**Background**

A regional automation integrator equips small packing plants whose cartons are still stacked by hand. It wants one standard product: a collaborative palletizing cell, with a six-axis robot arm on a lift column. Its own workshop will build and service 50 a year. Plants wheel the cell from line to line.

**Goals**

- Stack cartons of up to 3.1 kg, 400 x 300 mm in plan, on a 1,200 x 1,000 mm pallet. The pallet stands 60 mm in front of the machine, long side across.
- Place cartons with their tops anywhere from 250 to 1,150 mm above the floor.
- Pick at a conveyor whose carton tops lie at 800 mm. The pick point is 780 mm left of the machine's centre line and 300 mm ahead of its front edge.
- Find cartons that arrive turned or off centre.
- Arm reach 900 mm; lift speed 250 mm/s.
- On an emergency stop, hold every axis and keep hold of the carton.

**Constraints**

- Floor footprint of the standing machine at most 1,200 x 1,050 mm; column under a 2,500 mm ceiling.
- At most 400 kg. Two people move it on a flat floor, and a crane can lift it. It must not tip with the arm stretched out.
- One 230 V single-phase socket, 1,500 W. There is no compressed air on site.
- Indoor halls at 5 to 40 °C with carton dust; arm to IP54.
- Tool face to ISO 9409-1-50-4-M6, so that grippers can be changed.
- People work beside it without a fence. The plant's area scanner plugs in by a five-pole M12 connector, the conveyor by an eight-pole one. The cell is assessed to ISO 10218-2.

---

**What the pallet asks of the arm**

I measure forward from the plane of the lift rails; the trolley's front edge is at 330 mm. Ten cartons fill a layer: a near row of four, turned, then two rows of three. The far corner carton is centred 400 aside and 1,240 ahead. Carton and gripper make 3.1 + 0.9 = 4 kg. With the tool pointing down, the cup lips hang 113 + 283 = 396 below the wrist.

Links of 429 and 411.5 mm, a 106 wrist step and a 122 side offset reach √(946.5² + 122.3²) = 954 mm with the cups down.

**Where the arm hangs**

| Question | Chosen | Alternative | Why it loses |
|---|---|---|---|
| Mounting | Hung under a shelf | Standing on it | The shelf would cover a pallet strip 230 wide and 460 deep |
| Lift travel | 1,200 mm | 800 mm | Carton tops span 900 mm, so one arm posture would no longer serve every layer |
| Base | At 550 ahead, on a slide | Fixed at 350 | The far carton is 976 away; from 550 it is 798 |
| Lift drive | Ball screw, lead 10 | Belt on a 40 mm pulley | 520 N asks 10.4 N m to hold; the screw asks 0.8 |

A base fixed at 550 would also serve stack and conveyor. The 200 mm slide is there for wheeling: run in, arm, slide plate and gripper put 28 × 9.81 × 0.2 = 55 N m less on the front castors.

**Six joints from two sets of pieces**

J1 to J3 share one set, but for the elbow's own housing; J4 to J6 share a smaller one. Each joint is a T-shaped housing with a frameless motor, a 100:1 strain wave gear, a crossed roller bearing and a hollow wire tube. Link masses below are estimates.

| Axis | Needs | Has |
|---|---|---|
| J1 | Inertia only | 125 N m rated, 204 peak |
| J2, far carton | 31 carton and gripper + 7 end module + 25 wrists + 21 forearm + 18 elbow and upper arm = 102 N m | 1.7 × 100 × 0.75 = 127; rated 125, gear peak 204 |
| J3, forearm level | About 50 N m | 125 |
| J4 to J6, cups down | J4 most: load, end module and last wrist, 6.6 × 9.81 × 0.106 = 7 N m | 24 rated, 54 peak |
| Lift | 53 kg × 9.81 = 520 N | 1,350 N rated, 4,000 peak |
| Reach slide | Friction and inertia of 31 kg | 410 N, bore 32 at 6 bar |

A spring lifts a pin into a three-spoked wheel when power goes. A rigid wheel would pass the rotor's blow into the gear, so the wheel slips between linings at 2 × 0.3 × 175 N × 19 mm = 2 N m in the large joints, or 200 N m at the output.

**Column and carriage**

With the arm stretched ahead, the carriage carries about 228 from arm and slide plate + 59 from the load + 58 of its own weight = 345 N m. Blocks 205 apart on two rails share it at 0.8 kN each. Two 50 x 150 x 4 uprights (7.3 million mm⁴ together) lean 0.3 mm at the top of the travel, which lets the tool dip about 0.6 mm.

Rails and screw must be parallel, so their seats are milled 2 deep in one set-up after welding. The column is therefore separate from the trolley, and is bolted on with eight M10.

For tipping I take the other 288 kg no further back than the uprights, 245 behind the front feet: they hold 692 N m. The stretched arm with its slide plate, and the load, ask 151 + 47 = 198.

**Gripper and air**

Four 32 mm bellows cups, 29 inside the lip, hold 4 × 661 mm² × 0.06 MPa = 159 N at 0.6 bar of vacuum, against 30 N of carton. Two ejectors serve a pair each. Their valves stand open without current, and current makes them let go: ones that need it to suck would drop the carton as soon as the mains fails, whatever air the tank holds. A compressor on the deck supplies ejectors and slide. A wrist camera finds the carton.

**Pieces at fifty cells a year**

| Pieces | Material | Process, and what it asks |
|---|---|---|
| Base, housings, elbow bend, link tubes | A356 | Sand cast round one core; stock on milled seats |
| Joint caps | PC-ABS V0 | Injection moulded; 2.5 wall, 1° draft |
| Cap bands | NBR | Compression moulded |
| Motor cases, carriers, clamp rings | 6061 | Turned; related seats in one chucking |
| Output flanges | 7075 | Turned, drilled, reamed |
| Motor shafts, tube hubs | 42CrMo4 | Turned, then ground |
| Wire tubes | Stainless 304 | Sawn from drawn tube, ground |
| Brake wheels | Spring steel | Laser cut |
| Cheeks, yoke, shelf, gussets | 6061 | Cut or milled from bar and plate |
| Column, trolley | S235 | Sawn and laser cut, welded |
| Deck; cabinet | S235; DC01 | Laser cut, folded |
| Cup tray | 5052 | Laser cut, folded |
| Camera pod and face, holster | PA12 | Printed in powder, painted |

Motors, gears, bearings, encoders, guides, screw, servo, cylinder, valves, castors and control box are bought.

**Wires that turn, hoses that loop**

One harness section runs from each joint's drive board to the next, loose through the wire tubes, so that it twists over a length. The camera has its own screened pair. A chain of 70 mm bend radius takes the 8 mm arm cable, the valve cable and the air hose to the carriage. The vacuum hoses loop outside the arm.

**Building and opening it**

Each motor is built in its case and enters the housing from the cap's end on three long screws. The arm is assembled, tested and calibrated on the bench, then hoisted, and its blocks are run onto the reach rails from the front. For service, three screws free a cap and expose the board. The cabinet door has no room to swing, so it lifts off two pegs.

**Check against the brief**

| Target | Verdict |
|---|---|
| 50 a year | Processes chosen for it; workshop load to be tested |
| 3.1 kg | Load met: J2 at 102 of 125 N m at the far carton, 159 N of suction; grip on porous board to be tested |
| Pallet | Far corner met, 798 of 954. Cups cannot point down within 122 of J1's axis, so the near row must be turned; its nearest centres then lie 155 away. Folded-arm clearance to be tested |
| Tops at 250 to 1,150 | Met at full stretch, 89 to 1,289 with the arm level; near cartons to be tested |
| Conveyor | Met: 784 from J1 with the slide out, 829 with it in |
| Finding cartons | To be tested |
| Reach 900 | Met, 954 |
| 250 mm/s | Drive met at 1,500 rpm, screw missed: with 1,516 between bearings and a core of about 21.5 it whirls near 1,780, and the usual limit is four fifths of that, 1,420. It needs a thicker core or a longer lead, and then a test |
| Emergency stop | Brakes and rod lock close and the ejectors stay fed; to be tested. Missed for the carton when the mains fails: the ejectors go on sucking, but then live on the tank alone, which must hold air until the carton can be taken off. Its size has to be worked out from the ejectors' use and that time, and may add weight; the model does not have such a tank yet |
| Footprint | Met, 1,074 x 916; shelf and arm overhang the pallet |
| Ceiling | Met, 2,261 with lifting eyes |
| 400 kg | Estimated at 312; to be weighed |
| Wheeling, lifting | Four 200 kg castors and two 340 kg eyes; to be tested |
| Tipping | Met at rest, 198 of 692 N m; an emergency stop at full stretch has to be worked out and tried |
| 230 V, 1,500 W | 384 arm + 48 controls + 450 compressor + 375 lift = 1,257 W; losses and peaks to be tested |
| No site air | Compressor fitted; its output against the ejectors' use to be tested |
| Halls, IP54 | O-rings, lip seals, bands and gaskets fitted; to be tested |
| Tool face | Met: four M6 on a 50 circle, recess 31.5, dowel 6 |
| M12 connections | Met, five and eight poles |
| ISO 10218-2 | To be assessed; the arm's contact forces on people are not shown yet, and must be measured for it |

Weak spots that stay open:

- At full stretch with the tool level, J2 holds an estimated 127 N m, above its rating, so that pose is for short times only. How short has to be worked out from the motor's heat, and the controller must keep to it.
- The arm cable's loop allows the swing to the stack only with the slide out. The controller must bar it unless the front end switch is made.
- The wrist hose draws tight at the ends of the wrist's range. Either its last loop must grow, or the range be cut in the controller.

The gravest, because people stand beside the cell: lift and slide have no force limit, and would strike anyone whom the scanner lets come too near. So the controller keeps the slide locked at its outer end in work, as only wheeling needs it. The lift still depends on the scanner, and so does the slide while it runs in or out for wheeling. The scanner's field is set from the stopping times of both, measured before release, the lift's with a carton on, so that both stand before anyone can reach them or the arm and carton that they carry. That takes floor round the cell, and how much is not known until the stopping times are measured.

design.py (build123d, millimetres) builds the pieces and their assembly, and ends with product, the parts list, where each made piece names the folder of its shop programs. Its other words: bodies: what moves as one, the first standing still; joins: how the copies of a body hold; joints: a tree, each at 0 in the pose drawn; stops: copies that meet at the end of a range; couples: gears, screws, belts and cables; order: each copy with the way it comes from, and how far; show: about six seconds of the product at work; yearly: how many are made in a year; spec: the ratings, loads, sizes and flows of such a product; drives: what moves each axis; tools: tool points with their payload; harnesses: wires and cables with their ends, holds and runs, cut to length; tolerances: datums, sizes and fits that matter, by piece. Part 1 of 6:

FILE: design.py
import math
from collections import defaultdict
from functools import cache
from types import SimpleNamespace as Sizes

from build123d import *


# ---------------------------------------------------------------- standard sizes
PITCH = {2: 0.4, 2.5: 0.45, 3: 0.5, 4: 0.7, 5: 0.8, 6: 1, 8: 1.25, 10: 1.5, 12: 1.75, 16: 2}
CAP_HEAD = {2.5: 4.5, 3: 5.5, 4: 7, 5: 8.5, 6: 10, 8: 13, 10: 16}
BUTTON_HEAD = {3: 5.7, 4: 7.6, 5: 9.5, 6: 10.5}
HEX_KEY = {2.5: 2, 3: 2.5, 4: 3, 5: 4, 6: 5, 8: 6, 10: 8}
CLEAR = {2.5: 2.9, 3: 3.4, 4: 4.5, 5: 5.5, 6: 6.6, 8: 9, 10: 11}
SINK = 2.24  # ISO 10642 head over thread diameter
POINT = 0.3  # height of a 118 degree drill point over its diameter
FINE_PITCH, GLAND, GLAND_PITCH = 1, 16, 1.5
SLIP, WIDE_SLIP, TIGHT = 0.04, 0.08, 0.01  # play of a pilot, play of a spigot, interference of a bearing ring
KEY, KEY_SUNK, CLIP_PLAY = (2, 6), 1.2, 0.1  # DIN 6885 key, square, and its length; its depth in the shaft; a circlip's play in its groove
RIVET_NUT = {5: (7, 13, 7), 6: (9, 16, 9)}  # long-grip nuts: diameter, length as set, and thread at the far end

# ---------------------------------------------------------------- arm: axes
SHOULDER_HEIGHT, UPPER_ARM, FOREARM = 145.2, 429, 411.5
SHOULDER_OFFSET, WRIST_OFFSET, WRIST_STEP, FLANGE_STEP = 146, 122.3, 106, 113.2
POSE = {"J1": 104, "J2": 105.5, "J3": 117, "J4": 132.5, "J5": -90, "J6": -151}
RANGE = {"J1": 270, "J2": 180, "J3": 155, "J4": 180, "J5": 180, "J6": 270}
RATIO = 100
SEAM_GAP = 0.5

# ---------------------------------------------------------------- arm: the two joint sizes
# z runs from the housing's output face to its cap
LARGE = Sizes(
    name="Large", d=120, wall=5, length=150, port_z=66, blend=8, rim=(111, 21), band_top=(121, 15), crown=111, badge=84, bevel=7, cap_pillar=15,
    screw=4, ring=4, ring_circle=109, ring_bore=90, roller=(70, 85, 100, 13), relief=92, neck=80, nut=82, hub_bore=64,
    spigot=100, spigot_depth=16, recess=(74, 10), gear=25, spline=(63, 85, 10), spline_circle=75, spline_screw=20,
    boss=44, boss_circle=34, boss_screw=6, boss_length=20, boss_dowel=16, web=(36, 47), pilot=66, floor=5, case=100, case_circle=92.5, mount_screw=60,
    stator=(52, 85, 38), shaft=30, shaft_bore=21, bearing=42, tube=(18, 20), wheel=27, pillar_radius=48, flat=45, bundle=4.6,
    nose=26, nose_clip=(24.9, 1.2), bore_clip=(43.2, 1.5), tube_hub=(24, 2, 49), tube_bearing=27, tube_seal=(26, 4), clutch_newtons=175,
    rated=125, peak=204, speed=180, watts=530, amps=11, bus_amps=11, phases="WVUWVU")
SMALL = Sizes(
    name="Small", d=88, wall=4, length=114, port_z=48, blend=5, rim=(79, 24), band_top=(86, 19), crown=83, badge=59, bevel=4, cap_pillar=12,
    screw=3, ring=3, ring_circle=77, ring_bore=61, roller=(50, 59, 66, 8), relief=62, neck=55, nut=58, hub_bore=45,
    spigot=70, spigot_depth=12, recess=(48, 7), gear=17, spline=(44, 60, 6.5), spline_circle=54, spline_screw=12,
    boss=31, boss_circle=23, boss_screw=4, boss_length=12, boss_dowel=12, web=(25, 32), pilot=46, floor=9, case=64, case_circle=57, mount_screw=40,
    stator=(31, 50, 18), shaft=20, shaft_bore=13, bearing=32, tube=(10, 12), wheel=20, pillar_radius=34, flat=32, bundle=3.5,
    nose=17, nose_clip=(16.2, 1), bore_clip=(33, 1.5), tube_hub=(15, 1.5, 34), tube_bearing=18, tube_seal=(16, 3), clutch_newtons=60,
    rated=24, peak=54, speed=225, watts=150, amps=2.8, bus_amps=4, phases="WWVVUU")
BEARING_WIDTH, SEAL_WIDTH, NUT_WIDTH, CUP_FLOOR = 7, 4, 6, -3
NIP, WAVE_ROOM = 0.2, 0.8  # gap under a clamp ring's rim; room behind the floating bearing
CARRIER_THICK, CARRIER_PILOT, PILLAR, BOARD_THICK = 6, 3, 20, 1.6
CAP_WALL, CAP_DRAFT, CAP_BOSS, CORE_ROUND, GASKET, GASKET_GAP = 2.5, 1, 10, 2, 2, 1.35
SEAM_SCREWS, RING_SCREWS, SPLINE_SCREWS, BOSS_SCREWS, BOSS_DOWELS = 8, 8, 12, 6, 3
DOWEL_SLIP, DOWEL_POSITION = 0.05, 0.02  # the boss dowels' room in the flexspline, and the zone that their holes in the flange lie in
BRAKE_SPOKES, SPOKE_WIDTH, SPOKE_ROOT = 3, 4, 1.5
SNAP_RING_WIDTH, TUBE_PRESS = 2.3, 0.03
BRIDGE_AT, BRIDGE, BRIDGE_FOOT, BRIDGE_STEP, BRIDGE_SPAN, BRIDGE_SEAT, GAP_PAD = Pos(18.5, -25.5), (20, 25), 10, 13, 11, 14.5, 1  # under the large board's power stage
PILLAR_ANGLE, CASE_ANGLE, MOUNT_ANGLE, BRAKE_ANGLE, HEAD_ANGLE, LEAD_ANGLE = 60, 40, 80, 120, 235, -12
SPLINE_SEAT, MOUNT_SUNK, LEAD_SLOT, TUBE_BEARING_WIDTH = 6, 4, (8, 13), 4
WHEEL_Z, WHEEL_THICK, SPRING_ROOM, PIN_TOP, SOLENOID_Z = 6, 2, 3.5, 9.5, 12  # above the carrier
HUB_FOOT, DISC_Z, TAIL_Z, MAGNET_Z = -2, 10, 11, (15.5, 18.5)  # likewise
LINING, CLUTCH_PLATE, CLUTCH_SPRING, CLUTCH_NUT, HUB_FLAT = 0.5, 1, 1, 3, 1
PLATE_Z = WHEEL_Z - LINING - CLUTCH_PLATE
CLUTCH_NUT_Z = PLATE_Z - CLUTCH_SPRING - CLUTCH_NUT
HUB_THREAD = (HUB_FOOT + 0.6, PLATE_Z - 0.5)
PIN_GUIDE, PIN_FOOT, PIN_ROUND, SOLENOID_HEIGHT, SOLENOID_OHMS, TIE_Y = 4, -8, 0.5, 24, 144, 10
LINK_D, LINK_EYE = 1.6, 2.2  # the camera's cable, and its hole in each wire grommet
FOOT_OUT, FOOT_SPAN = 8.5, 18  # screws of solenoid and read head: outside the wheel, and apart
for j in (LARGE, SMALL):
    j.seam = j.ring + SEAM_GAP
    j.motor_z = j.web[1] + j.floor
    j.front_z = j.web[0] + SEAL_WIDTH + 2
    j.stator_z = j.motor_z + 1
    j.rear_z = j.stator_z + j.stator[2] + 1
    j.case_end = j.rear_z + CARRIER_PILOT
    j.deck = j.case_end + CARRIER_THICK
    j.board_z = j.deck + PILLAR
    j.board_radius = j.pillar_radius + 4
    j.spline_z = j.web[0] - j.spline[2]
    j.nose_z = j.spline_z - 6
    j.cam_z = (j.nose_z + 3, j.web[0] - 0.5)
    j.sleeve, j.clutch = j.shaft + 5, j.shaft + 12
    j.board_top = j.board_z + BOARD_THICK
    j.eye_y = j.bundle / 2 + LINK_EYE / 2 + 0.7
BRIDGE_HEIGHT = PILLAR - 0.8 * GAP_PAD

# Sockets take a spigot; radial screws hold it, and a rubber band hides them.
BAND_THICK, BAND_GRIP, BAND_STRETCH = 1, 0.08, 1.03
MOUTH = Sizes(d=120, spigot=100, depth=16, screw=4, length=16, screw_z=5.5, band=11.5)
SHOULDER_PORT = Sizes(d=114, spigot=100, depth=16, screw=4, length=12, screw_z=5.5, band=11.5, x=SHOULDER_OFFSET - LARGE.port_z - LARGE.seam)
ELBOW_PORT = Sizes(d=98, spigot=88, depth=16, screw=4, length=10, screw_z=5.5, band=11.5, x=79)
WRIST_PORT = Sizes(d=84, spigot=70, depth=12, screw=3, length=10, screw_z=4, band=9, x=WRIST_STEP - SMALL.port_z - SMALL.seam)
DOWEL_IN, LEDGE = 6, 11  # from the spigot's rim: its dowel, and the floor that it stops on
PEG, PEG_Z, PEG_OUT, NOTCH = (3, 8), 3, 3.5, (3.03, 5)  # a link tube's radial dowel, and the notch for it in the socket's mouth

# ---------------------------------------------------------------- arm: links
BASE_D, BASE_LIP, BASE_CIRCLE, BASE_SEAT, BASE_SCALLOP = 165, 8, 142, 12, 20
BASE_HEIGHT = SHOULDER_HEIGHT - LARGE.port_z - LARGE.seam
BASE_CONE, BASE_BORE, BASE_GLAND_Z, BASE_LEDGE, INLET = 62, 108, 30, 8, 6
UPPER_TUBE = Sizes(ends=(SHOULDER_PORT, ELBOW_PORT), length=UPPER_ARM - SHOULDER_PORT.x - ELBOW_PORT.x, waist=88, waist_z=165, bores=(86, 76))
BEND_DEPTH = SHOULDER_OFFSET - WRIST_OFFSET + WRIST_STEP - LARGE.port_z - LARGE.seam
BEND_REACH, BEND_WALL, BEND_FULLNESS, BEND_THROAT = 80, 5, 2.3, 61
FOREARM_TUBE = Sizes(ends=(WRIST_PORT, WRIST_PORT), length=FOREARM - BEND_REACH - WRIST_PORT.x, waist=72, waist_z=138, bores=(60, 60))
TUBE_WALL, TUBE_FLARE = 5, 30  # cored
END_LENGTH = FLANGE_STEP - SMALL.port_z - SMALL.seam
END_BODY, END_BORE, END_CIRCLE, LIGHT_RING, END_PORT_Z = 43, 64, 74, 4, 26
END_BOARD_D, END_BOARD_CIRCLE, END_PILLAR, SLEEVE_D, END_DOWEL_IN = 61, 48, 6, 5, 6
TOOL_D, TOOL_CIRCLE, TOOL_RECESS, TOOL_BOSS = 63, 50, 31.5, 7  # ISO 9409-1-50-4-M6
POD_X, POD_WALL, POD_SEAM, POD_SCREW_ANGLE, BUTTON_ANGLE = 76, 2.5, 44, 16, -60
POD_SECTION, POD_DOME, POD_RIM, POD_TAPER = (57, 75), (42, 16), 108, 4  # depth and width at the seam; rise and inset of the dome
POD_FACE, POD_SCREWS = 4, (30, 44)
KEY_PAD, POD_MARK, POD_KEYS, POD_PITS = 9, 0.8, ((33.5, 20), (35.5, 33)), (33, 90, 45, 72, -45, -72)  # keys: y and z; pits: radius, z and angles
LENS_BARREL, LAMP_D, DIFFUSER, WINDOW, CAMERA_EARS = 24, 38, (40.6, 2), (21, 1.5), 51

# ---------------------------------------------------------------- gripper: z runs down from the tool face
GRIPPER_TURN, STEM_D, STEM_LENGTH, STEM_FLANGE, STEM_GRIP = 60, 24, 189, 8.5, 30
HEAD, HEAD_BRIM, HEAD_HEIGHT, HEAD_SCREWS, HEAD_POCKET = (34, 38), (62, 10), 76, (24, 28), 27
TRAY, TRAY_THICK, TRAY_BEND, TRAY_CHEEK = (168, 88), 2, 3, (44, 67)
CROSS_ROD, CROSS_RODS_Z, ROD_CLAMP, ROD_CLAMP_X, CHEEK_BLOCK = 8, (-17, -31), (26, 20, 40), 35, (10, 44, 58)  # above the tray
CUP_GRID, CUP_D, CUP_LIP, CUP_FILTER = (120, 66), 32, 283, (13, 21)
STRAP_Z, STRAP_WIDTH, STRAP_EYE, HOSE_SIDE = 73, 20, 13, 30
FORK_Z, FORK_SPLAY, FORK_OUTLET = 104, 45, 14
HEAD_Z = STEM_LENGTH - STEM_GRIP
TRAY_Z = HEAD_Z + HEAD_HEIGHT

# ---------------------------------------------------------------- frame: the rails lie on y = 0, the screw on x = 0
COLUMN_TOP = 2190
UPRIGHT, UPRIGHT_ROUND, UPRIGHT_X, UPRIGHT_Y = (50, 150, 4), 12, 175, -45
COLUMN_FRONT = UPRIGHT_Y - UPRIGHT[1] / 2
INDEX_TAB, INDEX_TABS_Z = (22, 48, 1), (1326, 1535)
PLATE_THICK, PLATE_WIDTH = 10, 2 * UPRIGHT_X - UPRIGHT[0]
SEAT_DEPTH, SEAT_ROUND = 2, 6  # of the seats that are milled in the column plate
PLATE_BACK = PLATE_THICK - SEAT_DEPTH
# The pallet stands in front of the trolley. On one of 1200 x 1000 the farthest carton is 800 from J1, of the arm's 954
RUNNER, RUNNER_Y, RUNNER_Z = (80, 80, 4), (-325, 545), 40
BEAM, BEAM_HALF, BEAM_Y = (60, 80, 4), 475, (-290, 260, 510)
BEAM_Z = RUNNER_Z + RUNNER[1]
COLUMN_FLANGE, FLANGE_BOLTS = (150, 170, 16), (116, 136)
COLUMN_FOOT = BEAM_Z + 2 * COLUMN_FLANGE[2]
CAP_THICK, EYE_THREAD, EYE_STUD, EYE_Y = 16, 12, 20.5, 60  # DIN 580 M12
DECK_THICK, DECK_HALF, DECK_Y, DECK_SKIRT = 3, 486, (-330, 575), 35
DECK_Z = BEAM_Z + BEAM[1] + DECK_THICK
FOOT_PLATE, FOOT_GUSSET, FOOT_X = (110, 80, 16), (110, 66, 125, 6), 482
FOOT_LIFT = 8  # the feet are wound up so far to wheel the machine, and down again for work
CASTOR_PLATE, CASTOR_TOP, CASTOR_HOLES, CASTOR_WIDTH, CASTOR_AXLE = (104, 84, 12), (100, 80, 3), (80, 60), 32, 12
FRONT_CASTOR = Sizes(wheel=80, height=BEAM_Z - CASTOR_PLATE[2], trail=0, x=315, y=BEAM_Y[0])
REAR_CASTOR = Sizes(**{**vars(FRONT_CASTOR), "trail": 36, "y": BEAM_Y[-1]})
HANDLE_D, HANDLE_WALL, HANDLE_X, HANDLE_TOP, HANDLE_BEND, HANDLE_SOCKET = 33.7, 2, 430, 950, 60, (42.4, 4, 180)
CABINET_HALF, CABINET_Y, CABINET_DEPTH, CABINET_HEIGHT, CABINET_FLAT, CABINET_SLOPE = 286, 150, 220, 944, 65, 20
PANEL_HALF, PANEL_Z, PANEL_THICK = 276, (515, 942), 3
HANDLE_SEAM = 800
SHEET, SHEET_BEND, CABINET_LIP = 2, 2, 30
GLAND_Z = 96
CABINET_GLANDS = {"compressor": (-220, 5.7), "switch": (-120, 5.7), "encoder": (80, 5.7), "servo": (120, 8.1), "monitor": (150, 5.7), "stick": (180, 5.7), "valve": (212, 5.7), "arm": (245, 8.1)}
CONTROL_BOX, CONTROL_Z, SERVO_DRIVE, DRIVE_AT = (420, 180, 330), 520, (60, 150, 170), (100, 300)
MONITOR, MONITOR_Y, MONITOR_Z, VESA = (470, 22, 310), 240, 1372, 75  # VESA 75
COMPRESSOR_AT, COMPRESSOR_FEET = (215, 500), (240, 120)
ROD_D, ROD_AT, ROD_Z, SWITCH_Z = 12, (-139, -85), (380, 2100), 1995
ROD_FOOT = (15, 27)  # a holder's screws, from the rod
TIE_MOUNTS_Z = (540, 810, 985, 1400, 1850)
PLATE_WAYS = {"servo": (120, 300), "switch": (-120, 300)}  # grommets in the column plate
GROMMET_HOLE = 44

# ---------------------------------------------------------------- lift and reach slide; carriage heights are from the shelf's underside
LIFT_GUIDE = Sizes(name="Lift", w=20, h=17.5, length=1590, first=45, screw=5, sunk=8.5, screw_length=16, block=(63, 77.5, 30), holes=(53, 40), block_screw=6, x=80)
REACH_GUIDE = Sizes(name="Reach", w=15, h=15, length=640, first=20, screw=4, sunk=5.3, screw_length=20, block=(47, 61.4, 24), holes=(38, 30), block_screw=5, x=85)
RAIL_PITCH, RAIL_Z, REACH_RAIL_Y = 60, 430, -130
LIFT_RANGE, REACH_STROKE = (-870, 330), 200
SCREW_D, SCREW_LEAD, SCREW_Y, JOURNAL, SCREW_END = 25, 10, -45, 20, 17  # the end is that for a BK20 support: the lock nut passes over it
SUPPORT, SUPPORT_Z = (86, 88, 130), 390
SERVO, SERVO_PILOT, SERVO_CIRCLE, SERVO_SHAFT = (80, 160), 70, 90, 19
BUFFER, HEAD_BLOCK = 20, (230, 80, 25)
MOUNT_Z, J1_Y, BASE_TURN = 1500, -550, -45
SLIDE_PLATE, SLIDE_BLOCKS = (230, 250, 8), 180
SHELF_Z = MOUNT_Z + SLIDE_PLATE[2] + REACH_GUIDE.block[2]
SHELF_HALF, SHELF_THICK, SHELF_FRONT, SHELF_SLOT, SLOT_END = 115, 20, -850, 64, -130
CHEEK, CHEEK_Z, BLOCKS_Z = (70, 30), (-122, 143), (-92, 113)
CHEEK_Y = -LIFT_GUIDE.block[2] - CHEEK[1]
YOKE, NUT_BLOCK, NUT = (25, 32), (88, 68, 78), (40, 62, 12, 51)  # the nut: body, flange, its thickness, bolt circle
GUSSET_THICK, GUSSET = 12, [(-32, 140), (-70, 140), (-340, 116), (-530, 63)]  # y and height along the top edge
GUSSET_X = LIFT_GUIDE.x - CHEEK[0] / 2 - GUSSET_THICK
HEAD_BLOCK_Z = SHELF_Z + CHEEK_Z[1] + LIFT_RANGE[1] + BUFFER
PUSH_POST, RAM_Z, RAM_Y, RAM, RAM_HOLES, RAM_PLATE = (50, 15, 107), 56, -415, (47, 32, 12), 32.5, (12, 60)  # ISO 15552, bore 32
RAM_SPIGOT, RAM_PITCH = (30, 18), 1.25
ROD_LOCK, RAM_SWITCH, RAM_SLOT_X, POST_HEEL = (48, 24, 14), (5, 24, 4), 13, (38, 22, 55)
VALVE_PLATE, VALVE_Y, VALVE_Z = (10, 86), -295, 92  # the plate's thickness and height, its face, and its lower edge
VALVE_BLOCK, VALVE_X, AIR_Z, VALVE_PITCH = (28, 26, 94), 17, 146, 14
EJECTOR_POST, EJECTOR, EJECTOR_AT = (10, 25, 180), (12, 44, 28), Vector(-55, -350, 182)
CHAIN, CHAIN_X, CHAIN_Y, CHAIN_BEND, CHAIN_FOOT, CHAIN_END, CHAIN_TOP, CHAIN_PITCH = (64, 26), 238, -70, 70, 420, 215, 1950, 30
CHAIN_CHEEK, CHAIN_PIN, CHAIN_PIN_Z = 6, 8, 12
CHAIN_BAR, CHAIN_POST, CHAIN_SPACER = (20, 25, 60), (12, 40, 240), 15
TOW_Y = CHAIN_Y - 2 * CHAIN_BEND
POST_X = CHAIN_X + CHAIN[0] / 2 + CHAIN_SPACER
TROUGH_Z, TROUGH_THICK = (400, 1900), 2


# ================================================================ features
UP = (Align.CENTER, Align.CENTER, Align.MIN)
X, Y, Z = Vector(1, 0, 0), Vector(0, 1, 0), Vector(0, 0, 1)
FLIP = Rot(180, 0, 0)
CUT = Mode.SUBTRACT


def facing(way, *points):
    """Places at points, with their z along way."""
    return [Plane(p, z_dir=way).location for p in points]


def bolt_circle(d, count, z=0, start=0, way=1):
    """Places on a circle, looking up or down."""
    return [Rot(0, 0, start + 360 * k / count) * Pos(d / 2, 0, z) * (Location() if way > 0 else FLIP) for k in range(count)]


def radial(r, z, *angles):
    """Places on a cylinder, looking outward."""
    return [Rot(0, 0, a) * Pos(r, 0, z) * Rot(0, 90, 0) for a in angles]


def half_section(points, edge=0.4):
    """The sketch of a turned piece from (diameter, z). Square outside corners are broken by edge, or by a third number."""
    corners = [Vector(p[0] / 2, p[1]) for p in points]
    sense = sum(a.cross(b).Z for a, b in zip(corners, corners[1:] + corners[:1]))
    outline = []
    for k, here in enumerate(corners):
        back, on = corners[k - 1] - here, corners[(k + 1) % len(corners)] - here
        size = points[k][2] if len(points[k]) > 2 else edge
        square = abs(back.dot(on)) < 1e-6 and on.cross(back).Z * sense > 0 and here.X > 0
        if size and square and min(back.length, on.length) > 2.2 * size:
            outline += [here + back.normalized() * size, here + on.normalized() * size]
        else:
            outline.append(here)
    return Plane.XZ * Face(Wire.make_polygon(outline))


def turned(points, edge=0.4, mode=Mode.ADD):
    """Revolves a half section about z, at each current place."""
    add(Solid.revolve(half_section(points, edge), 360, Axis.Z), mode=mode)


def ring(bore, d, z0, z1, edge=0, mode=Mode.ADD):
    turned([(bore, z0), (d, z0), (d, z1), (bore, z1)], edge, mode)


def block(x0, x1, y0, y1, z0, z1, mode=Mode.ADD):
    with Locations((x0, y0, z0)):
        Box(x1 - x0, y1 - y0, z1 - z0, align=Align.MIN, mode=mode)


def hexagon(flats, z0, z1, mode=Mode.ADD):
    corners = [Vector(flats / math.sqrt(3), 0, z0).rotate(Axis.Z, 60 * k) for k in range(6)]
    add(Solid.extrude(Face(Wire.make_polygon(corners)), Z * (z1 - z0)), mode=mode)


def drilled(places, d, depth, blind=False):
    """Plain holes; a blind one ends in the drill's point."""
    with Locations(*places):
        turned([(0, 0.5), (d, 0.5), (d, -depth), (0, -depth - blind * POINT * d)], 0, CUT)


def tapped(places, size, depth):
    """Blind threads, drilled three pitches deeper."""
    core, floor = round(size - PITCH[size], 1), depth + 3 * PITCH[size]
    with Locations(*places):
        turned([(0, 0), (size, 0), (size, -depth), (core, -depth), (core, -floor), (0, -floor - POINT * core)], 0, CUT)


def reamed(places, d, depth):
    """Blind dowel holes, drilled 0.2 smaller and 0.5 deeper."""
    with Locations(*places):
        turned([(0, 0), (d, 0), (d, -depth), (d - 0.2, -depth), (d - 0.2, -depth - 0.5), (0, -depth - 0.5 - POINT * (d - 0.2))], 0, CUT)


def countersunk(places, size, depth):
    head, clear = SINK * size, CLEAR[size]
    with Locations(*places):
        turned([(0, 0.5), (head + 1, 0.5), (clear, (clear - head) / 2), (clear, -depth), (0, -depth)], 0, CUT)


def counterbored(places, size, sunk, depth):
    head, clear = CAP_HEAD[size] + 1, CLEAR[size]
    with Locations(*places):
        turned([(0, 0), (head, 0), (head, -sunk), (clear, -sunk), (clear, -depth), (0, -depth)], 0, CUT)


def slant(z, angle):
    """The plane of a cap's edge, rising toward the port."""
    return Plane(Pos(0, 0, z) * Rot(0, -angle, 0))


def port_place(j, port):
    """A housing's side socket: z points into it, x toward its dowel."""
    return Plane((port.x, 0, j.port_z), x_dir=-Z, z_dir=-X).location


def seam_places(s, r):
    return radial(r, s.screw_z, *[360 * (k + 0.5) / SEAM_SCREWS for k in range(SEAM_SCREWS)])


def seam_screws(s):
    """The heads lie a little under the band's seat."""
    return seam_places(s, s.d / 2 - BAND_THICK - 0.2)


def socket(place, s, dowel=True, notch=False):
    """Cuts a socket: bore with lead-in, band seat and radial screw holes. The dowel hole in its floor clocks an output flange, the notch a link tube."""
    with Locations(place):
        turned([(0, 0), (s.spigot + 1.6, 0), (s.spigot, 0.8), (s.spigot, s.depth), (0, s.depth)], 0, CUT)
        ring(s.d - 2 * BAND_THICK, s.d + 4, 0, s.band, mode=CUT)
        if notch:
            block(0, s.d / 2, -NOTCH[0] / 2, NOTCH[0] / 2, 0, NOTCH[1], CUT)
    countersunk([place * p for p in seam_screws(s)], s.screw, (s.d - s.spigot) / 2)
    if dowel:
        reamed([place * Pos(s.spigot / 2 - DOWEL_IN, 0, s.depth) * FLIP], s.screw + 0.05, s.screw + 0.5)


# ================================================================ arm: housings, links and covers
def housing_skin(j, port, stock=0):
    """Barrel and side port, blended, up to the slanted rim; stock lengthens the faces that are machined."""
    with BuildPart() as skin:
        with Locations(Pos(0, 0, -stock) * Rot(0, 0, 180)):
            Cylinder(j.d / 2, j.length, align=UP)
        with Locations(Pos(0, 0, j.port_z) * Rot(0, 90, 0)):
            Cylinder(port.d / 2, port.x + stock, align=UP)
        fillet(skin.edges().filter_by(GeomType.BSPLINE), j.blend)
        split(bisect_by=slant(j.rim[0] + stock, j.rim[1]), keep=Keep.BOTTOM)
    return skin.part


def housing_room(j, port, stock=0):
    """The cored room round the motor, and the cable way from it into the port."""
    with BuildPart() as room:
        with Locations(Pos(0, 0, j.web[1] + stock) * Rot(0, 0, 180)):
            Cylinder(j.d / 2 - j.wall, j.length - j.web[1] - stock, align=UP)
        fillet(room.edges().sort_by(Axis.Z)[0], CORE_ROUND)
        with Locations(Pos(0, 0, j.port_z) * Rot(0, 90, 0)):
            Cylinder(port.spigot / 2 - 4, port.x, align=UP)
        split(bisect_by=Plane.XY.offset(j.web[1] + stock))
    return room.part


def ring_screws(j, z):
    return bolt_circle(j.ring_circle, RING_SCREWS, z, 180 / RING_SCREWS, -1)


def spline_screws(j, z):
    return bolt_circle(j.spline_circle, SPLINE_SCREWS, z, MOUNT_ANGLE + 180 / SPLINE_SCREWS, -1)


def mount_screws(j, z):
    return bolt_circle(j.case_circle, 3, z, MOUNT_ANGLE)


def make_housing(j, port):
    seat, width, spline = j.roller[2], j.roller[3], j.spline[1]
    with BuildPart() as housing:
        add(housing_skin(j, port))
        add(housing_room(j, port, 2), mode=CUT)
        # seats of output bearing, circular spline and motor case
        turned([(0, 0), (seat + 1, 0), (seat, 0.5), (seat, width), (j.relief, width), (j.relief, j.web[0] - SPLINE_SEAT), (spline, j.web[0] - SPLINE_SEAT),
                (spline, j.web[0]), (j.pilot, j.web[0]), (j.pilot, j.web[1]), (j.case + 2, j.web[1]), (j.case + 2, j.web[1] + 3), (0, j.web[1] + 3)], 0, CUT)
        socket(port_place(j, port), port, dowel=port is not ELBOW_PORT, notch=True)
        tapped(ring_screws(j, 0), j.screw, 2 * j.screw + 2)
        drilled(spline_screws(j, j.web[0]), j.screw, j.web[1] - j.web[0])
        if j.case_circle < spline:
            drilled(mount_screws(j, j.web[1]), j.screw, j.web[1] - j.web[0])
        else:
            tapped(mount_screws(j, j.web[1]), j.screw, j.web[1] + j.mount_screw + MOUNT_SUNK - j.deck + 1.1)
    return housing.part


def make_shoulder_housing():
    return make_housing(LARGE, SHOULDER_PORT)


def make_elbow_housing():
    return make_housing(LARGE, ELBOW_PORT)


def make_wrist_housing():
    return make_housing(SMALL, WRIST_PORT)


def make_cap_band(j):
    """The pale rubber band between housing and cap, widest away from the port."""
    with BuildPart() as band:
        ring(j.d - 2 * j.wall, j.d, 0, j.length)
        split(bisect_by=slant(*j.rim))
        split(bisect_by=slant(*j.band_top), keep=Keep.BOTTOM)
    return band.part


def make_cap_gasket(j):
    """Foam on the band, which the cap squeezes by a third when it seats on its pillars"""
    length = round(j.d / math.cos(math.radians(j.band_top[1])))
    with BuildPart() as gasket:
        with BuildSketch():
            SlotOverall(length - 2, j.d - 2)
            SlotOverall(length - 2 * j.wall, j.d - 2 * j.wall, mode=CUT)
        extrude(amount=GASKET)
    return gasket.part


def pillars(j, z):
    return bolt_circle(2 * j.pillar_radius, 3, z, PILLAR_ANGLE)


def cap_seat(j):
    return j.board_z + BOARD_THICK + j.cap_pillar


def cap_body(j, wall):
    r, top, knee = j.d / 2 - wall, j.length - wall, j.band_top[0] - 12
    brim, lean = (j.crown / 2 - wall, top - j.bevel + wall / 2), math.tan(math.radians(CAP_DRAFT))
    with BuildPart() as body:
        with BuildSketch(Plane.XZ) as section:
            with BuildLine():
                Polyline(brim, (j.badge / 2 + 2, top), (0, top), (0, j.port_z), (r + lean * (knee - j.port_z), j.port_z), (r, knee))
                TangentArc((r, knee), brim, tangent=(-lean, 1))
            make_face()
            fillet(section.vertices().sort_by_distance(brim)[0], j.blend - wall)
        revolve(axis=Axis.Z)
    return body.part


def cap_room(j):
    """Three screw bosses stand in it, each joined to the wall"""
    with BuildPart() as room:
        add(cap_body(j, CAP_WALL))
        with BuildSketch(*pillars(j, cap_seat(j))):
            SlotCenterPoint((CAP_BOSS, 0), (0, 0), CAP_BOSS)
        extrude(amount=j.length - cap_seat(j), taper=-CAP_DRAFT, mode=CUT)
    return room.part


def make_cap(j):
    height, well = j.length - cap_seat(j), CAP_HEAD[3] + 0.7
    with BuildPart() as cap:
        add(cap_body(j, 0))
        add(cap_room(j), mode=CUT)
        split(bisect_by=slant(*j.band_top).offset(GASKET_GAP))
        turned([(j.badge - 4, j.length), (j.badge - 3, j.length - 0.7), (j.badge - 1, j.length - 0.7), (j.badge, j.length)], 0, CUT)
        with Locations(*pillars(j, cap_seat(j))):
            turned([(0, 0), (CLEAR[3], 0), (CLEAR[3], CAP_WALL), (well, CAP_WALL), (well + 2 * height * math.tan(math.radians(CAP_DRAFT)), height), (0, height)], 0, CUT)
    return cap.part


def make_seam_band(s):
    with BuildPart() as band:
        ring(s.d - 2 * BAND_THICK - BAND_GRIP, s.d - BAND_GRIP, 0, s.band)
    return band.part


def base_bolts(z):
    return bolt_circle(BASE_CIRCLE, 4, z, 45)


def hanger_screws(z):
    """In the base's socket: they draw J1's output flange onto its floor, so that the arm hangs on a clamped face"""
    return [Rot(0, 0, side * a) * Pos(MOUTH.spigot / 2 - DOWEL_IN, 0, MOUTH.depth + z) for side in (-1, 1) for a in (45, 90, 135)]


def base_dowels():
    return bolt_circle(BASE_CIRCLE - 12, 2, 0, 90, -1)


BASE_LEAN = math.degrees(math.atan2(BASE_D - MOUTH.d, 2 * (BASE_CONE - BASE_LIP)))
BASE_GLAND = Pos(BASE_D / 2 - (BASE_GLAND_Z - BASE_LIP) * math.tan(math.radians(BASE_LEAN)), 0, BASE_GLAND_Z) * Rot(0, 90 - BASE_LEAN, 0)
BASE_SOCKET = Pos(0, 0, BASE_HEIGHT) * FLIP


def make_base():
    ledge, floor = MOUTH.spigot - 2 * LEDGE, BASE_HEIGHT - MOUTH.depth - BASE_LEDGE
    with BuildPart() as base:
        turned([(BASE_BORE, 0), (BASE_D, 0), (BASE_D, BASE_LIP), (MOUTH.d, BASE_CONE), (MOUTH.d, BASE_HEIGHT),
                (ledge, BASE_HEIGHT), (ledge, floor), (BASE_BORE, floor)], 0)
        socket(BASE_SOCKET, MOUTH)
        drilled([BASE_SOCKET * p for p in hanger_screws(BASE_LEDGE)], CLEAR[5], BASE_LEDGE)
        with BuildSketch(Plane.XY.offset(BASE_SEAT)):
            with PolarLocations(BASE_CIRCLE / 2 + 10, 4, 45):
                SlotCenterToCenter(20, BASE_SCALLOP)
        extrude(amount=BASE_CONE, mode=CUT)
        drilled(base_bolts(BASE_SEAT), CLEAR[10], BASE_SEAT)
        reamed(base_dowels(), 6.05, 7)
        drilled([BASE_GLAND], GLAND, 32)
    return base.part


def tube_sockets(tube):
    """Where the two sockets lie that a link tube enters."""
    return FLIP, Pos(0, 0, tube.length)


def tube_pegs(tube):
    return [place * radial(s.spigot / 2 + PEG_OUT - PEG[1], PEG_Z, 0)[0] for place, s in zip(tube_sockets(tube), tube.ends)]


def link_skin(tube, wall=0):
    (a, b), waist = (s.d / 2 - wall for s in tube.ends), (tube.waist / 2 - wall, tube.waist_z)
    with BuildPart() as skin:
        with BuildSketch(Plane.XZ):
            with BuildLine():
                TangentArc(waist, (a, 0), tangent=(0, -1))
                TangentArc(waist, (b, tube.length), tangent=(0, 1))
                Polyline((a, 0), (0, 0), (0, tube.length), (b, tube.length))
            make_face()
        revolve(axis=Axis.Z)
    return skin.part


def link_room(tube):
    """The core follows the waist, and narrows into each spigot."""
    with BuildPart() as room:
        add(link_skin(tube, TUBE_WALL))
        for place, s, bore in zip(tube_sockets(tube), tube.ends, tube.bores):
            with Locations(place):
                turned([(bore, 1), (s.d, 1), (s.d, -TUBE_FLARE), (bore, -3)], 0, CUT)
                ring(0, bore, -3, s.depth)
    return room.part


def make_link_tube(tube):
    """A waisted casting with a spigot at each end."""
    with BuildPart() as link:
        add(link_skin(tube))
        for place, s in zip(tube_sockets(tube), tube.ends):
            with Locations(place):
                turned([(0, 0), (s.spigot - WIDE_SLIP, 0, 0), (s.spigot - WIDE_SLIP, s.depth - 0.5), (0, s.depth - 0.5)], 0.8)
            drilled([place * p for p in seam_places(s, s.spigot / 2)], s.screw, 12)
            drilled([place * p for p in radial(s.spigot / 2, PEG_Z, 0)], PEG[0], 12)
        add(link_room(tube), mode=CUT)
    return link.part


def make_upper_arm_tube():
    return make_link_tube(UPPER_TUBE)


def make_forearm_tube():
    return make_link_tube(FOREARM_TUBE)


BEND_SOCKET = Plane((BEND_REACH, 0, BEND_DEPTH), x_dir=-Z, z_dir=-X).location
BEND_START, BEND_END = MOUTH.band + 1, BEND_REACH - WRIST_PORT.band - 3


def bend_body(wall=0, steps=4):
    """Circles that fan round the elbow's throat, from the J3 mouth to the forearm."""
    sections = []
    for k in range(steps + 1):
        c, s = math.cos(k * math.pi / 2 / steps), math.sin(k * math.pi / 2 / steps)
        full = (c ** BEND_FULLNESS + s ** BEND_FULLNESS) ** (-1 / BEND_FULLNESS)
        throat = Vector(BEND_END - (BEND_END - MOUTH.d / 2) * c, 0, BEND_START + (BEND_DEPTH - WRIST_PORT.d / 2 - BEND_START) * s)
        back = Vector(BEND_END - (BEND_END + MOUTH.d / 2) * c * full, 0, BEND_START + (BEND_DEPTH + WRIST_PORT.d / 2 - BEND_START) * s * full)
        across = throat - back
        sections.append(Wire.make_circle(across.length / 2 - wall, Plane((throat + back) / 2, x_dir=across, z_dir=across.cross(Y))))
    return Solid.make_loft(sections)


def bend_skin(stock=0):
    with BuildPart() as skin:
        add(bend_body())
        ring(0, MOUTH.d - 0.4, -stock, BEND_START)
        with Locations(BEND_SOCKET):
            ring(0, WRIST_PORT.d - 0.4, -stock, BEND_REACH - BEND_END)
    return skin.part


def bend_room():
    """The core of the elbow; it narrows behind each socket to leave a floor."""
    with BuildPart() as room:
        add(bend_body(BEND_WALL))
        split(bisect_by=Plane.XY.offset(MOUTH.depth + 9))
        split(bisect_by=Plane.YZ.offset(BEND_REACH - WRIST_PORT.depth - 6), keep=Keep.BOTTOM)
        ring(0, MOUTH.spigot - 2 * LEDGE, 0, MOUTH.depth + 15)
        with Locations(BEND_SOCKET):
            ring(0, BEND_THROAT, 0, WRIST_PORT.depth + 12)
    return room.part


def make_elbow_bend():
    with BuildPart() as bend:
        add(bend_skin())
        add(bend_room(), mode=CUT)
        socket(Location(), MOUTH)
        socket(BEND_SOCKET, WRIST_PORT, dowel=False, notch=True)
    return bend.part


# ---------------------------------------------------------------- end module and camera: z runs from the J6 seam to the tool
POD_FIXINGS = radial(END_BORE / 2, END_PORT_Z, POD_SCREW_ANGLE, -POD_SCREW_ANGLE)
TOOL_SOCKETS = radial(WRIST_PORT.d / 2, END_PORT_Z, 180 + POD_SCREW_ANGLE, 180 - POD_SCREW_ANGLE)
FREE_BUTTON = radial(WRIST_PORT.d / 2, END_PORT_Z, BUTTON_ANGLE)
CAMERA_WAY = radial(WRIST_PORT.d / 2, END_PORT_Z, 0)
FLANGE_Z = END_BODY + LIGHT_RING
END_LEDGE = 7
CLIP_WIDTH, CLIP_TAB, CLIP_REACH = 7, 1.6, 7.2
END_CLIPS = Rot(0, 0, 55) * Pos(END_BORE / 2 - 4.2, 0, WRIST_PORT.depth + END_LEDGE + CLIP_TAB) * Rot(0, 0, 90)  # two P-clips, back to back under one screw
BUS_CLIP = END_CLIPS * Rot(0, 180, 0)


def end_screws(z):
    return bolt_circle(END_CIRCLE, 6, z, 30)


def end_dowels(z):
    """They centre and clock the tool flange across the light ring, in one position only"""
    return bolt_circle(END_CIRCLE, 3, z)[1:]


def end_pillars(z):
    return bolt_circle(END_BOARD_CIRCLE, 2, z, 90, -1)


def tool_screws(z):
    return bolt_circle(TOOL_CIRCLE, 4, z, 45)


def make_end_module():
    s, wall = WRIST_PORT, (WRIST_PORT.d - END_BORE) / 2
    ledge, floor = s.spigot - 2 * LEDGE, s.depth + END_LEDGE
    with BuildPart() as body:
        turned([(ledge, 0), (s.d, 0), (s.d, END_BODY), (END_BORE, END_BODY), (END_BORE, floor), (ledge, floor)])
        socket(Location(), s)
        tapped(end_screws(END_BODY), 3, 9)
        reamed(end_dowels(END_BODY), 3, END_DOWEL_IN)
        drilled([p * Pos(0, 0, wall) for p in POD_FIXINGS], CLEAR[3], wall + 1)
        drilled(TOOL_SOCKETS + FREE_BUTTON, 8, wall + 1)  # the sockets' holes also let the driver reach the pod's screws
        drilled(CAMERA_WAY, 10.5, wall + 1)
        drilled([END_CLIPS], 3, END_LEDGE + CLIP_TAB)
    return body.part


def make_light_ring():
    with BuildPart() as light:
        ring(END_BORE + 0.4, WRIST_PORT.d, 0, LIGHT_RING)
        drilled(end_screws(LIGHT_RING), SLEEVE_D + 0.3, LIGHT_RING)
        drilled(end_dowels(LIGHT_RING), CLEAR[3], LIGHT_RING)
    return light.part


def make_spacer_sleeve():
    """The tool flange's screws clamp these, not the acrylic"""
    return plain_ring(3.2, SLEEVE_D, 0, LIGHT_RING)


def make_tool_flange():
    """Tool face to ISO 9409-1-50-4-M6."""
    d, shoulder = WRIST_PORT.d, END_LENGTH - TOOL_BOSS
    with BuildPart() as flange:
        turned([(0, FLANGE_Z), (d, FLANGE_Z), (d, shoulder, 1.2), (TOOL_D, shoulder), (TOOL_D, END_LENGTH),
                (TOOL_RECESS, END_LENGTH), (TOOL_RECESS, END_LENGTH - 6), (0, END_LENGTH - 6)], 0.5)
        tapped(tool_screws(END_LENGTH), 6, 9)
        reamed([Pos(TOOL_CIRCLE / 2, 0, END_LENGTH)], 6, 7)
        countersunk(end_screws(shoulder), 3, shoulder - FLANGE_Z)
        tapped(end_pillars(FLANGE_Z), 3, 6)
        reamed([p * FLIP for p in end_dowels(FLANGE_Z)], 3.05, 4.5)
    return flange.part


def pod_section(z, inset=0):
    """A full oval, between an ellipse and a rectangle."""
    depth, width = POD_SECTION
    turns = [k * math.pi / 8 for k in range(16)]
    full = [(abs(math.cos(t)) ** 2.7 + abs(math.sin(t)) ** 2.7) ** (-1 / 2.7) for t in turns]
    points = [(POD_X + (depth / 2 - inset) * f * math.cos(t), (width / 2 - inset) * f * math.sin(t), z) for t, f in zip(turns, full)]
    return Wire(Edge.make_spline(points, periodic=True, parameters=list(range(17))))


def pod_body(wall):
    """A dome, a narrow seam and a skirt that draws in toward the lens."""
    rise, inset = POD_DOME
    turns = [math.radians(a) for a in (0, 20, 40, 60, 80)]
    dome = Solid.make_loft([pod_section(POD_SEAM - 0.8 - (rise - wall) * math.sin(t), wall + inset * (1 - math.cos(t))) for t in turns])
    seam = Solid.extrude(Face(pod_section(POD_SEAM - 0.8, wall + 0.6)), Z * 0.8)
    skirt = Solid.make_loft([pod_section(POD_SEAM + (POD_RIM - POD_SEAM) * f, wall + POD_TAPER * f * f) for f in (0, 0.5, 1)])
    return dome.fuse(seam, skirt)


def pod_screws(z):
    return facing(Z, *[(POD_X + a * POD_SCREWS[0] / 2, b * POD_SCREWS[1] / 2, z) for a in (-1, 1) for b in (-1, 1)])


def make_camera_pod():
    """Each flank has two key pads in sunk rims, and two small pits near the lens."""
    rim, keys = POD_RIM, [facing(Y * side, (POD_X, side * y, z))[0] for side in (-1, 1) for y, z in POD_KEYS]
    with BuildPart() as marks:
        for places, d in ((keys, KEY_PAD + 3), ([Pos(POD_X, 0) * p for p in radial(*POD_PITS)], 3)):
            with Locations(*places):
                ring(0, d, -3, 5)
        add(pod_body(POD_MARK), mode=CUT)
    with BuildPart() as pod:
        add(pod_body(0))
        with BuildSketch(Plane.YZ.offset(30)):
            with Locations((0, END_PORT_Z)):
                RectangleRounded(42, 32, 8)
        extrude(amount=30)
        ring(0, WRIST_PORT.d, 0, END_BODY, mode=CUT)
        add(marks.part, mode=CUT)
        with Locations(*keys):
            ring(0, KEY_PAD, -1, 2.2, 0.5)
        add(pod_body(POD_WALL), mode=CUT)
        with Locations(*pod_screws(rim)):
            ring(0, 10, -12, 0)
        drilled(pod_screws(rim), 2.3, 10)
        drilled([p * Pos(0, 0, 26) for p in POD_FIXINGS], 2.3, 18)
        drilled([p * Pos(0, 0, 14) for p in CAMERA_WAY], 10.5, 16)
    return pod.part


def camera_screws(z):
    return facing(Z, (POD_X, -CAMERA_EARS / 2, z), (POD_X, CAMERA_EARS / 2, z))


def make_camera_face():
    rim, rebate, ledge = POD_RIM, DIFFUSER[0] + 0.4, POD_FACE - DIFFUSER[1]
    with BuildPart() as face:
        add(Solid.make_loft([pod_section(rim, POD_TAPER), pod_section(rim + POD_FACE, POD_TAPER + 1)]))
        with Locations((POD_X, 0, rim)):
            turned([(0, 0), (LAMP_D, 0), (LAMP_D, ledge), (rebate, ledge), (rebate, POD_FACE), (0, POD_FACE)], 0, CUT)
        counterbored(pod_screws(rim + POD_FACE), 3, 2, POD_FACE)
        countersunk(camera_screws(rim + POD_FACE), 3, POD_FACE)
    return face.part


def make_lamp_diffuser():
    """An opal ring over the lamps. The lens barrel stands through it, and keeps their light off the window."""
    return plain_ring(LENS_BARREL + 0.4, DIFFUSER[0], 0, DIFFUSER[1])


# ================================================================ arm: inside the joints
def case_screws(j, z):
    return bolt_circle(j.case_circle, 3, z, CASE_ANGLE)


def boss_screws(j, z):
    return bolt_circle(j.boss_circle, BOSS_SCREWS, z, 0, -1)


def boss_dowels(j, z):
    """Pressed into the flange, a slip fit in the flexspline. Without help from the screws they bear the brake's 270 N m (68 in the wrist) at 190 MPa of shear (160)."""
    return bolt_circle(j.boss_circle, BOSS_DOWELS, z, 180 / BOSS_SCREWS, -1)


def foot_screws(j, angle, z):
    return [Rot(0, 0, angle) * Pos(j.wheel + FOOT_OUT, side * FOOT_SPAN / 2, z) for side in (-1, 1)]


def brake_place(j):
    return Rot(0, 0, BRAKE_ANGLE) * Pos(j.wheel + 2, 0, j.deck)


def tie_post(j):
    return Pos(j.case / 2 - 4, TIE_Y, j.deck) * Rot(0, 0, 90)


def lead_place(j, d):
    """Where the phase leads leave the winding and the motor case."""
    return radial(d / 2, j.rear_z - 6, LEAD_ANGLE)[0]


def flange_socket(j):
    """Where the socket lies that the output flange enters."""
    return Pos(0, 0, -j.seam) * FLIP


def recess_floor(j):
    return -j.seam - j.spigot_depth + j.recess[1]


def o_ring_z(j):
    return -j.seam - j.spigot_depth + 2.8


def make_motor_case(j):
    """The front bearing lies between a shoulder and an SB snap ring. The stator's leads drop into a slot that is open to the rim."""
    nose, bore, seat = j.web[0] + 1, j.stator[1] + WIDE_SLIP, j.bearing - TIGHT
    groove, near, far = j.bore_clip[0], j.front_z + BEARING_WIDTH, j.front_z + BEARING_WIDTH + j.bore_clip[1] + CLIP_PLAY
    with BuildPart() as case:
        turned([(j.shaft + 8, nose), (j.pilot - SLIP, nose), (j.pilot - SLIP, j.web[1]), (j.case, j.web[1]), (j.case, j.case_end),
                (bore, j.case_end), (bore, j.stator_z), (j.stator[1] - 3, j.stator_z, 0), (j.stator[1] - 3, j.motor_z), (seat, j.motor_z, 0.3),
                (seat, far, 0), (groove, far), (groove, near), (seat, near, 0),
                (seat, j.front_z), (j.shaft + 6, j.front_z, 0), (j.shaft + 6, nose + SEAL_WIDTH, 0), (j.shaft + 8, nose + SEAL_WIDTH)])
        drilled(mount_screws(j, j.case_end), CLEAR[j.screw], j.case_end - j.web[1])
        tapped(case_screws(j, j.case_end), 3, 7)
        with Locations(Rot(0, 0, LEAD_ANGLE)):
            block(0, j.case, -LEAD_SLOT[0] / 2, LEAD_SLOT[0] / 2, j.case_end - LEAD_SLOT[1], j.case_end, CUT)
    return case.part


def key_seats(j):
    """The floors of the keyseats for wave generator and brake hub."""
    return radial(j.nose / 2 - KEY_SUNK, sum(j.cam_z) / 2, 0) + radial(j.shaft / 2 - KEY_SUNK, j.deck + 2, 0)


def keyway(bore, z0, z1):
    block(0, bore / 2 + KEY[0] / 2, -KEY[0] / 2, KEY[0] / 2, z0, z1, CUT)


def ground_seats(j):
    """Diameter and ends of the wave generator's seat, the seal's track, the front journal, and the seat of rear bearing and brake hub."""
    return [(j.nose - SLIP / 2, j.nose_z, j.cam_z[1]), (j.shaft - SLIP, j.cam_z[1], j.front_z - 1),
            (j.shaft + TIGHT, j.front_z - 1, j.front_z + BEARING_WIDTH), (j.shaft + TIGHT, j.rear_z, j.deck + WHEEL_Z + 0.5)]

def make_motor_shaft(j, stock=0):
    """Its tail holds the wire tube's bearing and, under that, the seal that shuts the gear's grease out of the encoders' room."""
    nose, track, journal, _ = (d + stock for d, *_ in ground_seats(j))
    slip, seat, collar, tail = j.shaft - SLIP, j.shaft + 2 - SLIP, j.front_z + BEARING_WIDTH, j.deck + TAIL_Z
    groove, near, far = j.nose_clip[0], j.cam_z[0] - j.nose_clip[1] - CLIP_PLAY, j.cam_z[0]
    bearing, bearing_z = j.tube_bearing - TIGHT, tail - TUBE_BEARING_WIDTH
    with BuildPart() as shaft:
        turned([(j.shaft_bore, j.nose_z), (nose, j.nose_z), (nose, near, 0), (groove, near), (groove, far), (nose, far, 0), (nose, j.cam_z[1]),
                (track, j.cam_z[1]), (track, j.front_z - 1), (journal, j.front_z), (journal, collar), (j.shaft + 3.5, collar),
                (j.shaft + 3.5, j.stator_z + 1, 0), (seat, j.stator_z + 1), (seat, j.rear_z, 0.3), (journal, j.rear_z), (journal, j.deck + WHEEL_Z), (slip, bearing_z),
                (slip, tail, 0.2), (bearing, tail, 0.3), (bearing, bearing_z), (j.tube_seal[0], bearing_z, 0), (j.tube_seal[0], tube_seal_z(j)), (j.shaft_bore, tube_seal_z(j))])
        with BuildSketch(*key_seats(j)):
            SlotOverall(KEY[1], KEY[0])
        extrude(amount=KEY[0], mode=CUT)
    return shaft.part


def tube_seal_z(j):
    return j.deck + TAIL_Z - TUBE_BEARING_WIDTH - 0.5 - j.tube_seal[1]


def make_bearing_carrier(j):
    seat, lip = j.bearing + SLIP / 2, j.rear_z + BEARING_WIDTH + WAVE_ROOM
    with BuildPart() as carrier:
        turned([(j.shaft + 6, j.deck), (2 * j.board_radius, j.deck), (2 * j.board_radius, j.case_end), (j.stator[1], j.case_end),
                (j.stator[1], j.rear_z), (seat, j.rear_z), (seat, lip), (j.shaft + 6, lip)])
        block(j.case / 2, j.d, -j.d, j.d, j.rear_z, j.deck, CUT)  # the harness passes this flat
        drilled(case_screws(j, j.deck), CLEAR[3], CARRIER_THICK)
        counterbored(mount_screws(j, j.deck), j.screw, MOUNT_SUNK, CARRIER_THICK)
        drilled([tie_post(j)] + pillars(j, j.deck) + foot_screws(j, BRAKE_ANGLE, j.deck) + foot_screws(j, HEAD_ANGLE, j.deck), 3, j.deck - j.rear_z)
        drilled([brake_place(j)], PIN_GUIDE, j.deck - j.rear_z)
        if j is LARGE:
            drilled(bridge_screws(j.deck), 3, j.deck - j.rear_z)
    return carrier.part


def make_output_flange(j):
    bore, width = j.roller[0], j.roller[3]
    end, top, spigot, groove, floor = -j.seam - j.spigot_depth, width + NUT_WIDTH, j.spigot - WIDE_SLIP, o_ring_z(j), recess_floor(j)
    s = MOUTH if j is LARGE else WRIST_PORT
    with BuildPart() as flange:
        turned([(j.recess[0], end), (spigot, end, 0.7), (spigot, groove - 1, 0), (j.spigot - 2.4, groove - 1), (j.spigot - 2.4, groove + 1), (spigot, groove + 1, 0),
                (spigot, -j.seam), (j.neck, -j.seam), (j.neck, 0), (bore, 0), (bore, width - 1, 0), (bore - 1.6, width - 1), (bore - 1.6, width + 1), (bore, width + 1, 0),
                (bore, top, 0.7), (j.hub_bore, top), (j.hub_bore, CUP_FLOOR + 1), (j.boss, CUP_FLOOR + 1), (j.boss, CUP_FLOOR),
                (j.tube_hub[0], CUP_FLOOR), (j.tube_hub[0], floor), (j.recess[0], floor)])
        drilled(boss_screws(j, floor), CLEAR[j.boss_screw], CUP_FLOOR - floor)
        drilled(boss_dowels(j, floor), j.boss_screw, CUP_FLOOR - floor)
        tapped([flange_socket(j) * p for p in seam_places(s, j.spigot / 2)], j.screw, j.screw + 4.3)
        reamed([Pos(j.spigot / 2 - DOWEL_IN, 0, end) * FLIP], j.screw, j.screw + 2)
        if j is LARGE:
            tapped([flange_socket(j) * p for p in hanger_screws(0)], 5, 9.5)
    return flange.part


def make_lock_nut(j):
    with BuildPart() as nut:
        ring(j.roller[0], j.nut, 0, NUT_WIDTH, 0.7)
        drilled(bolt_circle((j.roller[0] + j.nut) / 2, 2, NUT_WIDTH), 2, 3, blind=True)  # for a pin spanner
    return nut.part


def make_clamp_ring(j):
    """Only its land bears, so it nips the bearing's outer ring at any width within tolerance."""
    land = j.roller[2] - 0.4
    with BuildPart() as clamp:
        turned([(j.ring_bore, -j.ring), (j.d, -j.ring), (j.d, -NIP), (land + 2 * NIP, -NIP), (land, 0), (j.ring_bore, 0)], 0.3)
        countersunk(ring_screws(j, -j.ring), j.screw, j.ring)
    return clamp.part


def make_tube_hub(j, stock=0):
    """The wire tube is pressed 1.4 diameters deep into its sleeve. Its flange lies under the flexspline's screws, and keeps the dowels in."""
    sleeve, seat, floor, tip = j.tube_hub[0] - SLIP / 2, j.tube[1] - TUBE_PRESS - stock, recess_floor(j), j.nose_z - 2
    face = floor - j.tube_hub[1]
    with BuildPart() as hub:
        turned([(j.tube[0], face, 1), (j.tube_hub[2], face), (j.tube_hub[2], floor), (sleeve, floor), (sleeve, tip), (seat, tip, 0.5 + stock / 2), (seat, floor + 1.5), (j.tube[0], floor + 1.5, 0)], 0.3)
        drilled(boss_screws(j, face), CLEAR[j.boss_screw], j.tube_hub[1])
    return hub.part


def make_wire_tube(j):
    """Ground all along, for its seal, its bearing and the magnet ring."""
    (bore, d), root, tip = j.tube, recess_floor(j) + 1.5, j.deck + MAGNET_Z[1]
    with BuildPart() as tube:
        turned([(bore, root), (d, root, 0.4), (d, tip, 0.4), (bore, tip)], 0)
    return tube.part


# The brake wheel is clamped between two linings by a wave spring. At a friction of 0.3 it slips at 2 N m in the large joints and 0.5 in the small,
# which is the gear's peak torque and 1.7 times the most that weight asks. The pin then bears 80 N.
def make_brake_hub(j):
    """Keyed, and pressed on up to the rear bearing. It is drawn off as one with clutch and encoder disc."""
    bore, flange = j.shaft - TIGHT, WHEEL_Z + WHEEL_THICK + LINING
    with BuildPart() as hub:
        turned([(bore, HUB_FOOT), (j.shaft + 3.5, HUB_FOOT), (j.shaft + 3.5, HUB_THREAD[0]), (j.sleeve, HUB_THREAD[0] + 0.75), (j.sleeve, flange), (j.clutch, flange),
                (j.clutch, DISC_Z), (j.sleeve - SLIP, DISC_Z), (j.sleeve - SLIP, TAIL_Z), (bore, TAIL_Z)], 0.3)
        keyway(j.shaft, HUB_FOOT, TAIL_Z)
        block(-j.clutch, HUB_FLAT - j.sleeve / 2, -j.clutch, j.clutch, HUB_FOOT, WHEEL_Z, CUT)
    return hub.part


def make_brake_wheel(j):
    """Three narrow spokes leave the pin's collar 95 degrees (87 in the wrist), which last 5.3 ms (3.9) at full speed. The joint settles by under a degree."""
    root = (j.clutch + 1) / 2
    with BuildPart() as wheel:
        with BuildSketch() as star:
            Circle(root)
            with PolarLocations(j.wheel / 2 + 1, BRAKE_SPOKES, BRAKE_ANGLE + 180):
                Rectangle(j.wheel, SPOKE_WIDTH)
            fillet(star.vertices().sort_by_distance((0, 0))[:2 * BRAKE_SPOKES], SPOKE_ROOT)
            Circle(j.wheel, mode=Mode.INTERSECT)
            Circle(j.sleeve / 2 + 0.1, mode=CUT)
        extrude(amount=WHEEL_THICK)
    return wheel.part


def make_clutch_plate(j):
    """The hub's flat turns it, so that nothing slips on spring and nut."""
    with BuildSketch() as hole:
        Circle(j.sleeve / 2 + 0.1)
        split(bisect_by=Plane.YZ.offset(HUB_FLAT - j.sleeve / 2 - 0.1))
    with BuildPart() as plate:
        ring(0, j.clutch, 0, CLUTCH_PLATE)
        extrude(hole.sketch, CLUTCH_PLATE, mode=CUT)
    return plate.part


def make_clutch_nut(j):
    """It sets the slipping torque."""
    with BuildPart() as nut:
        ring(j.sleeve, j.clutch, 0, CLUTCH_NUT, 0.3)
        drilled(bolt_circle((j.sleeve + j.clutch) / 2, 2, CLUTCH_NUT, 90), 1.5, CLUTCH_NUT)  # for a pin spanner
    return nut.part
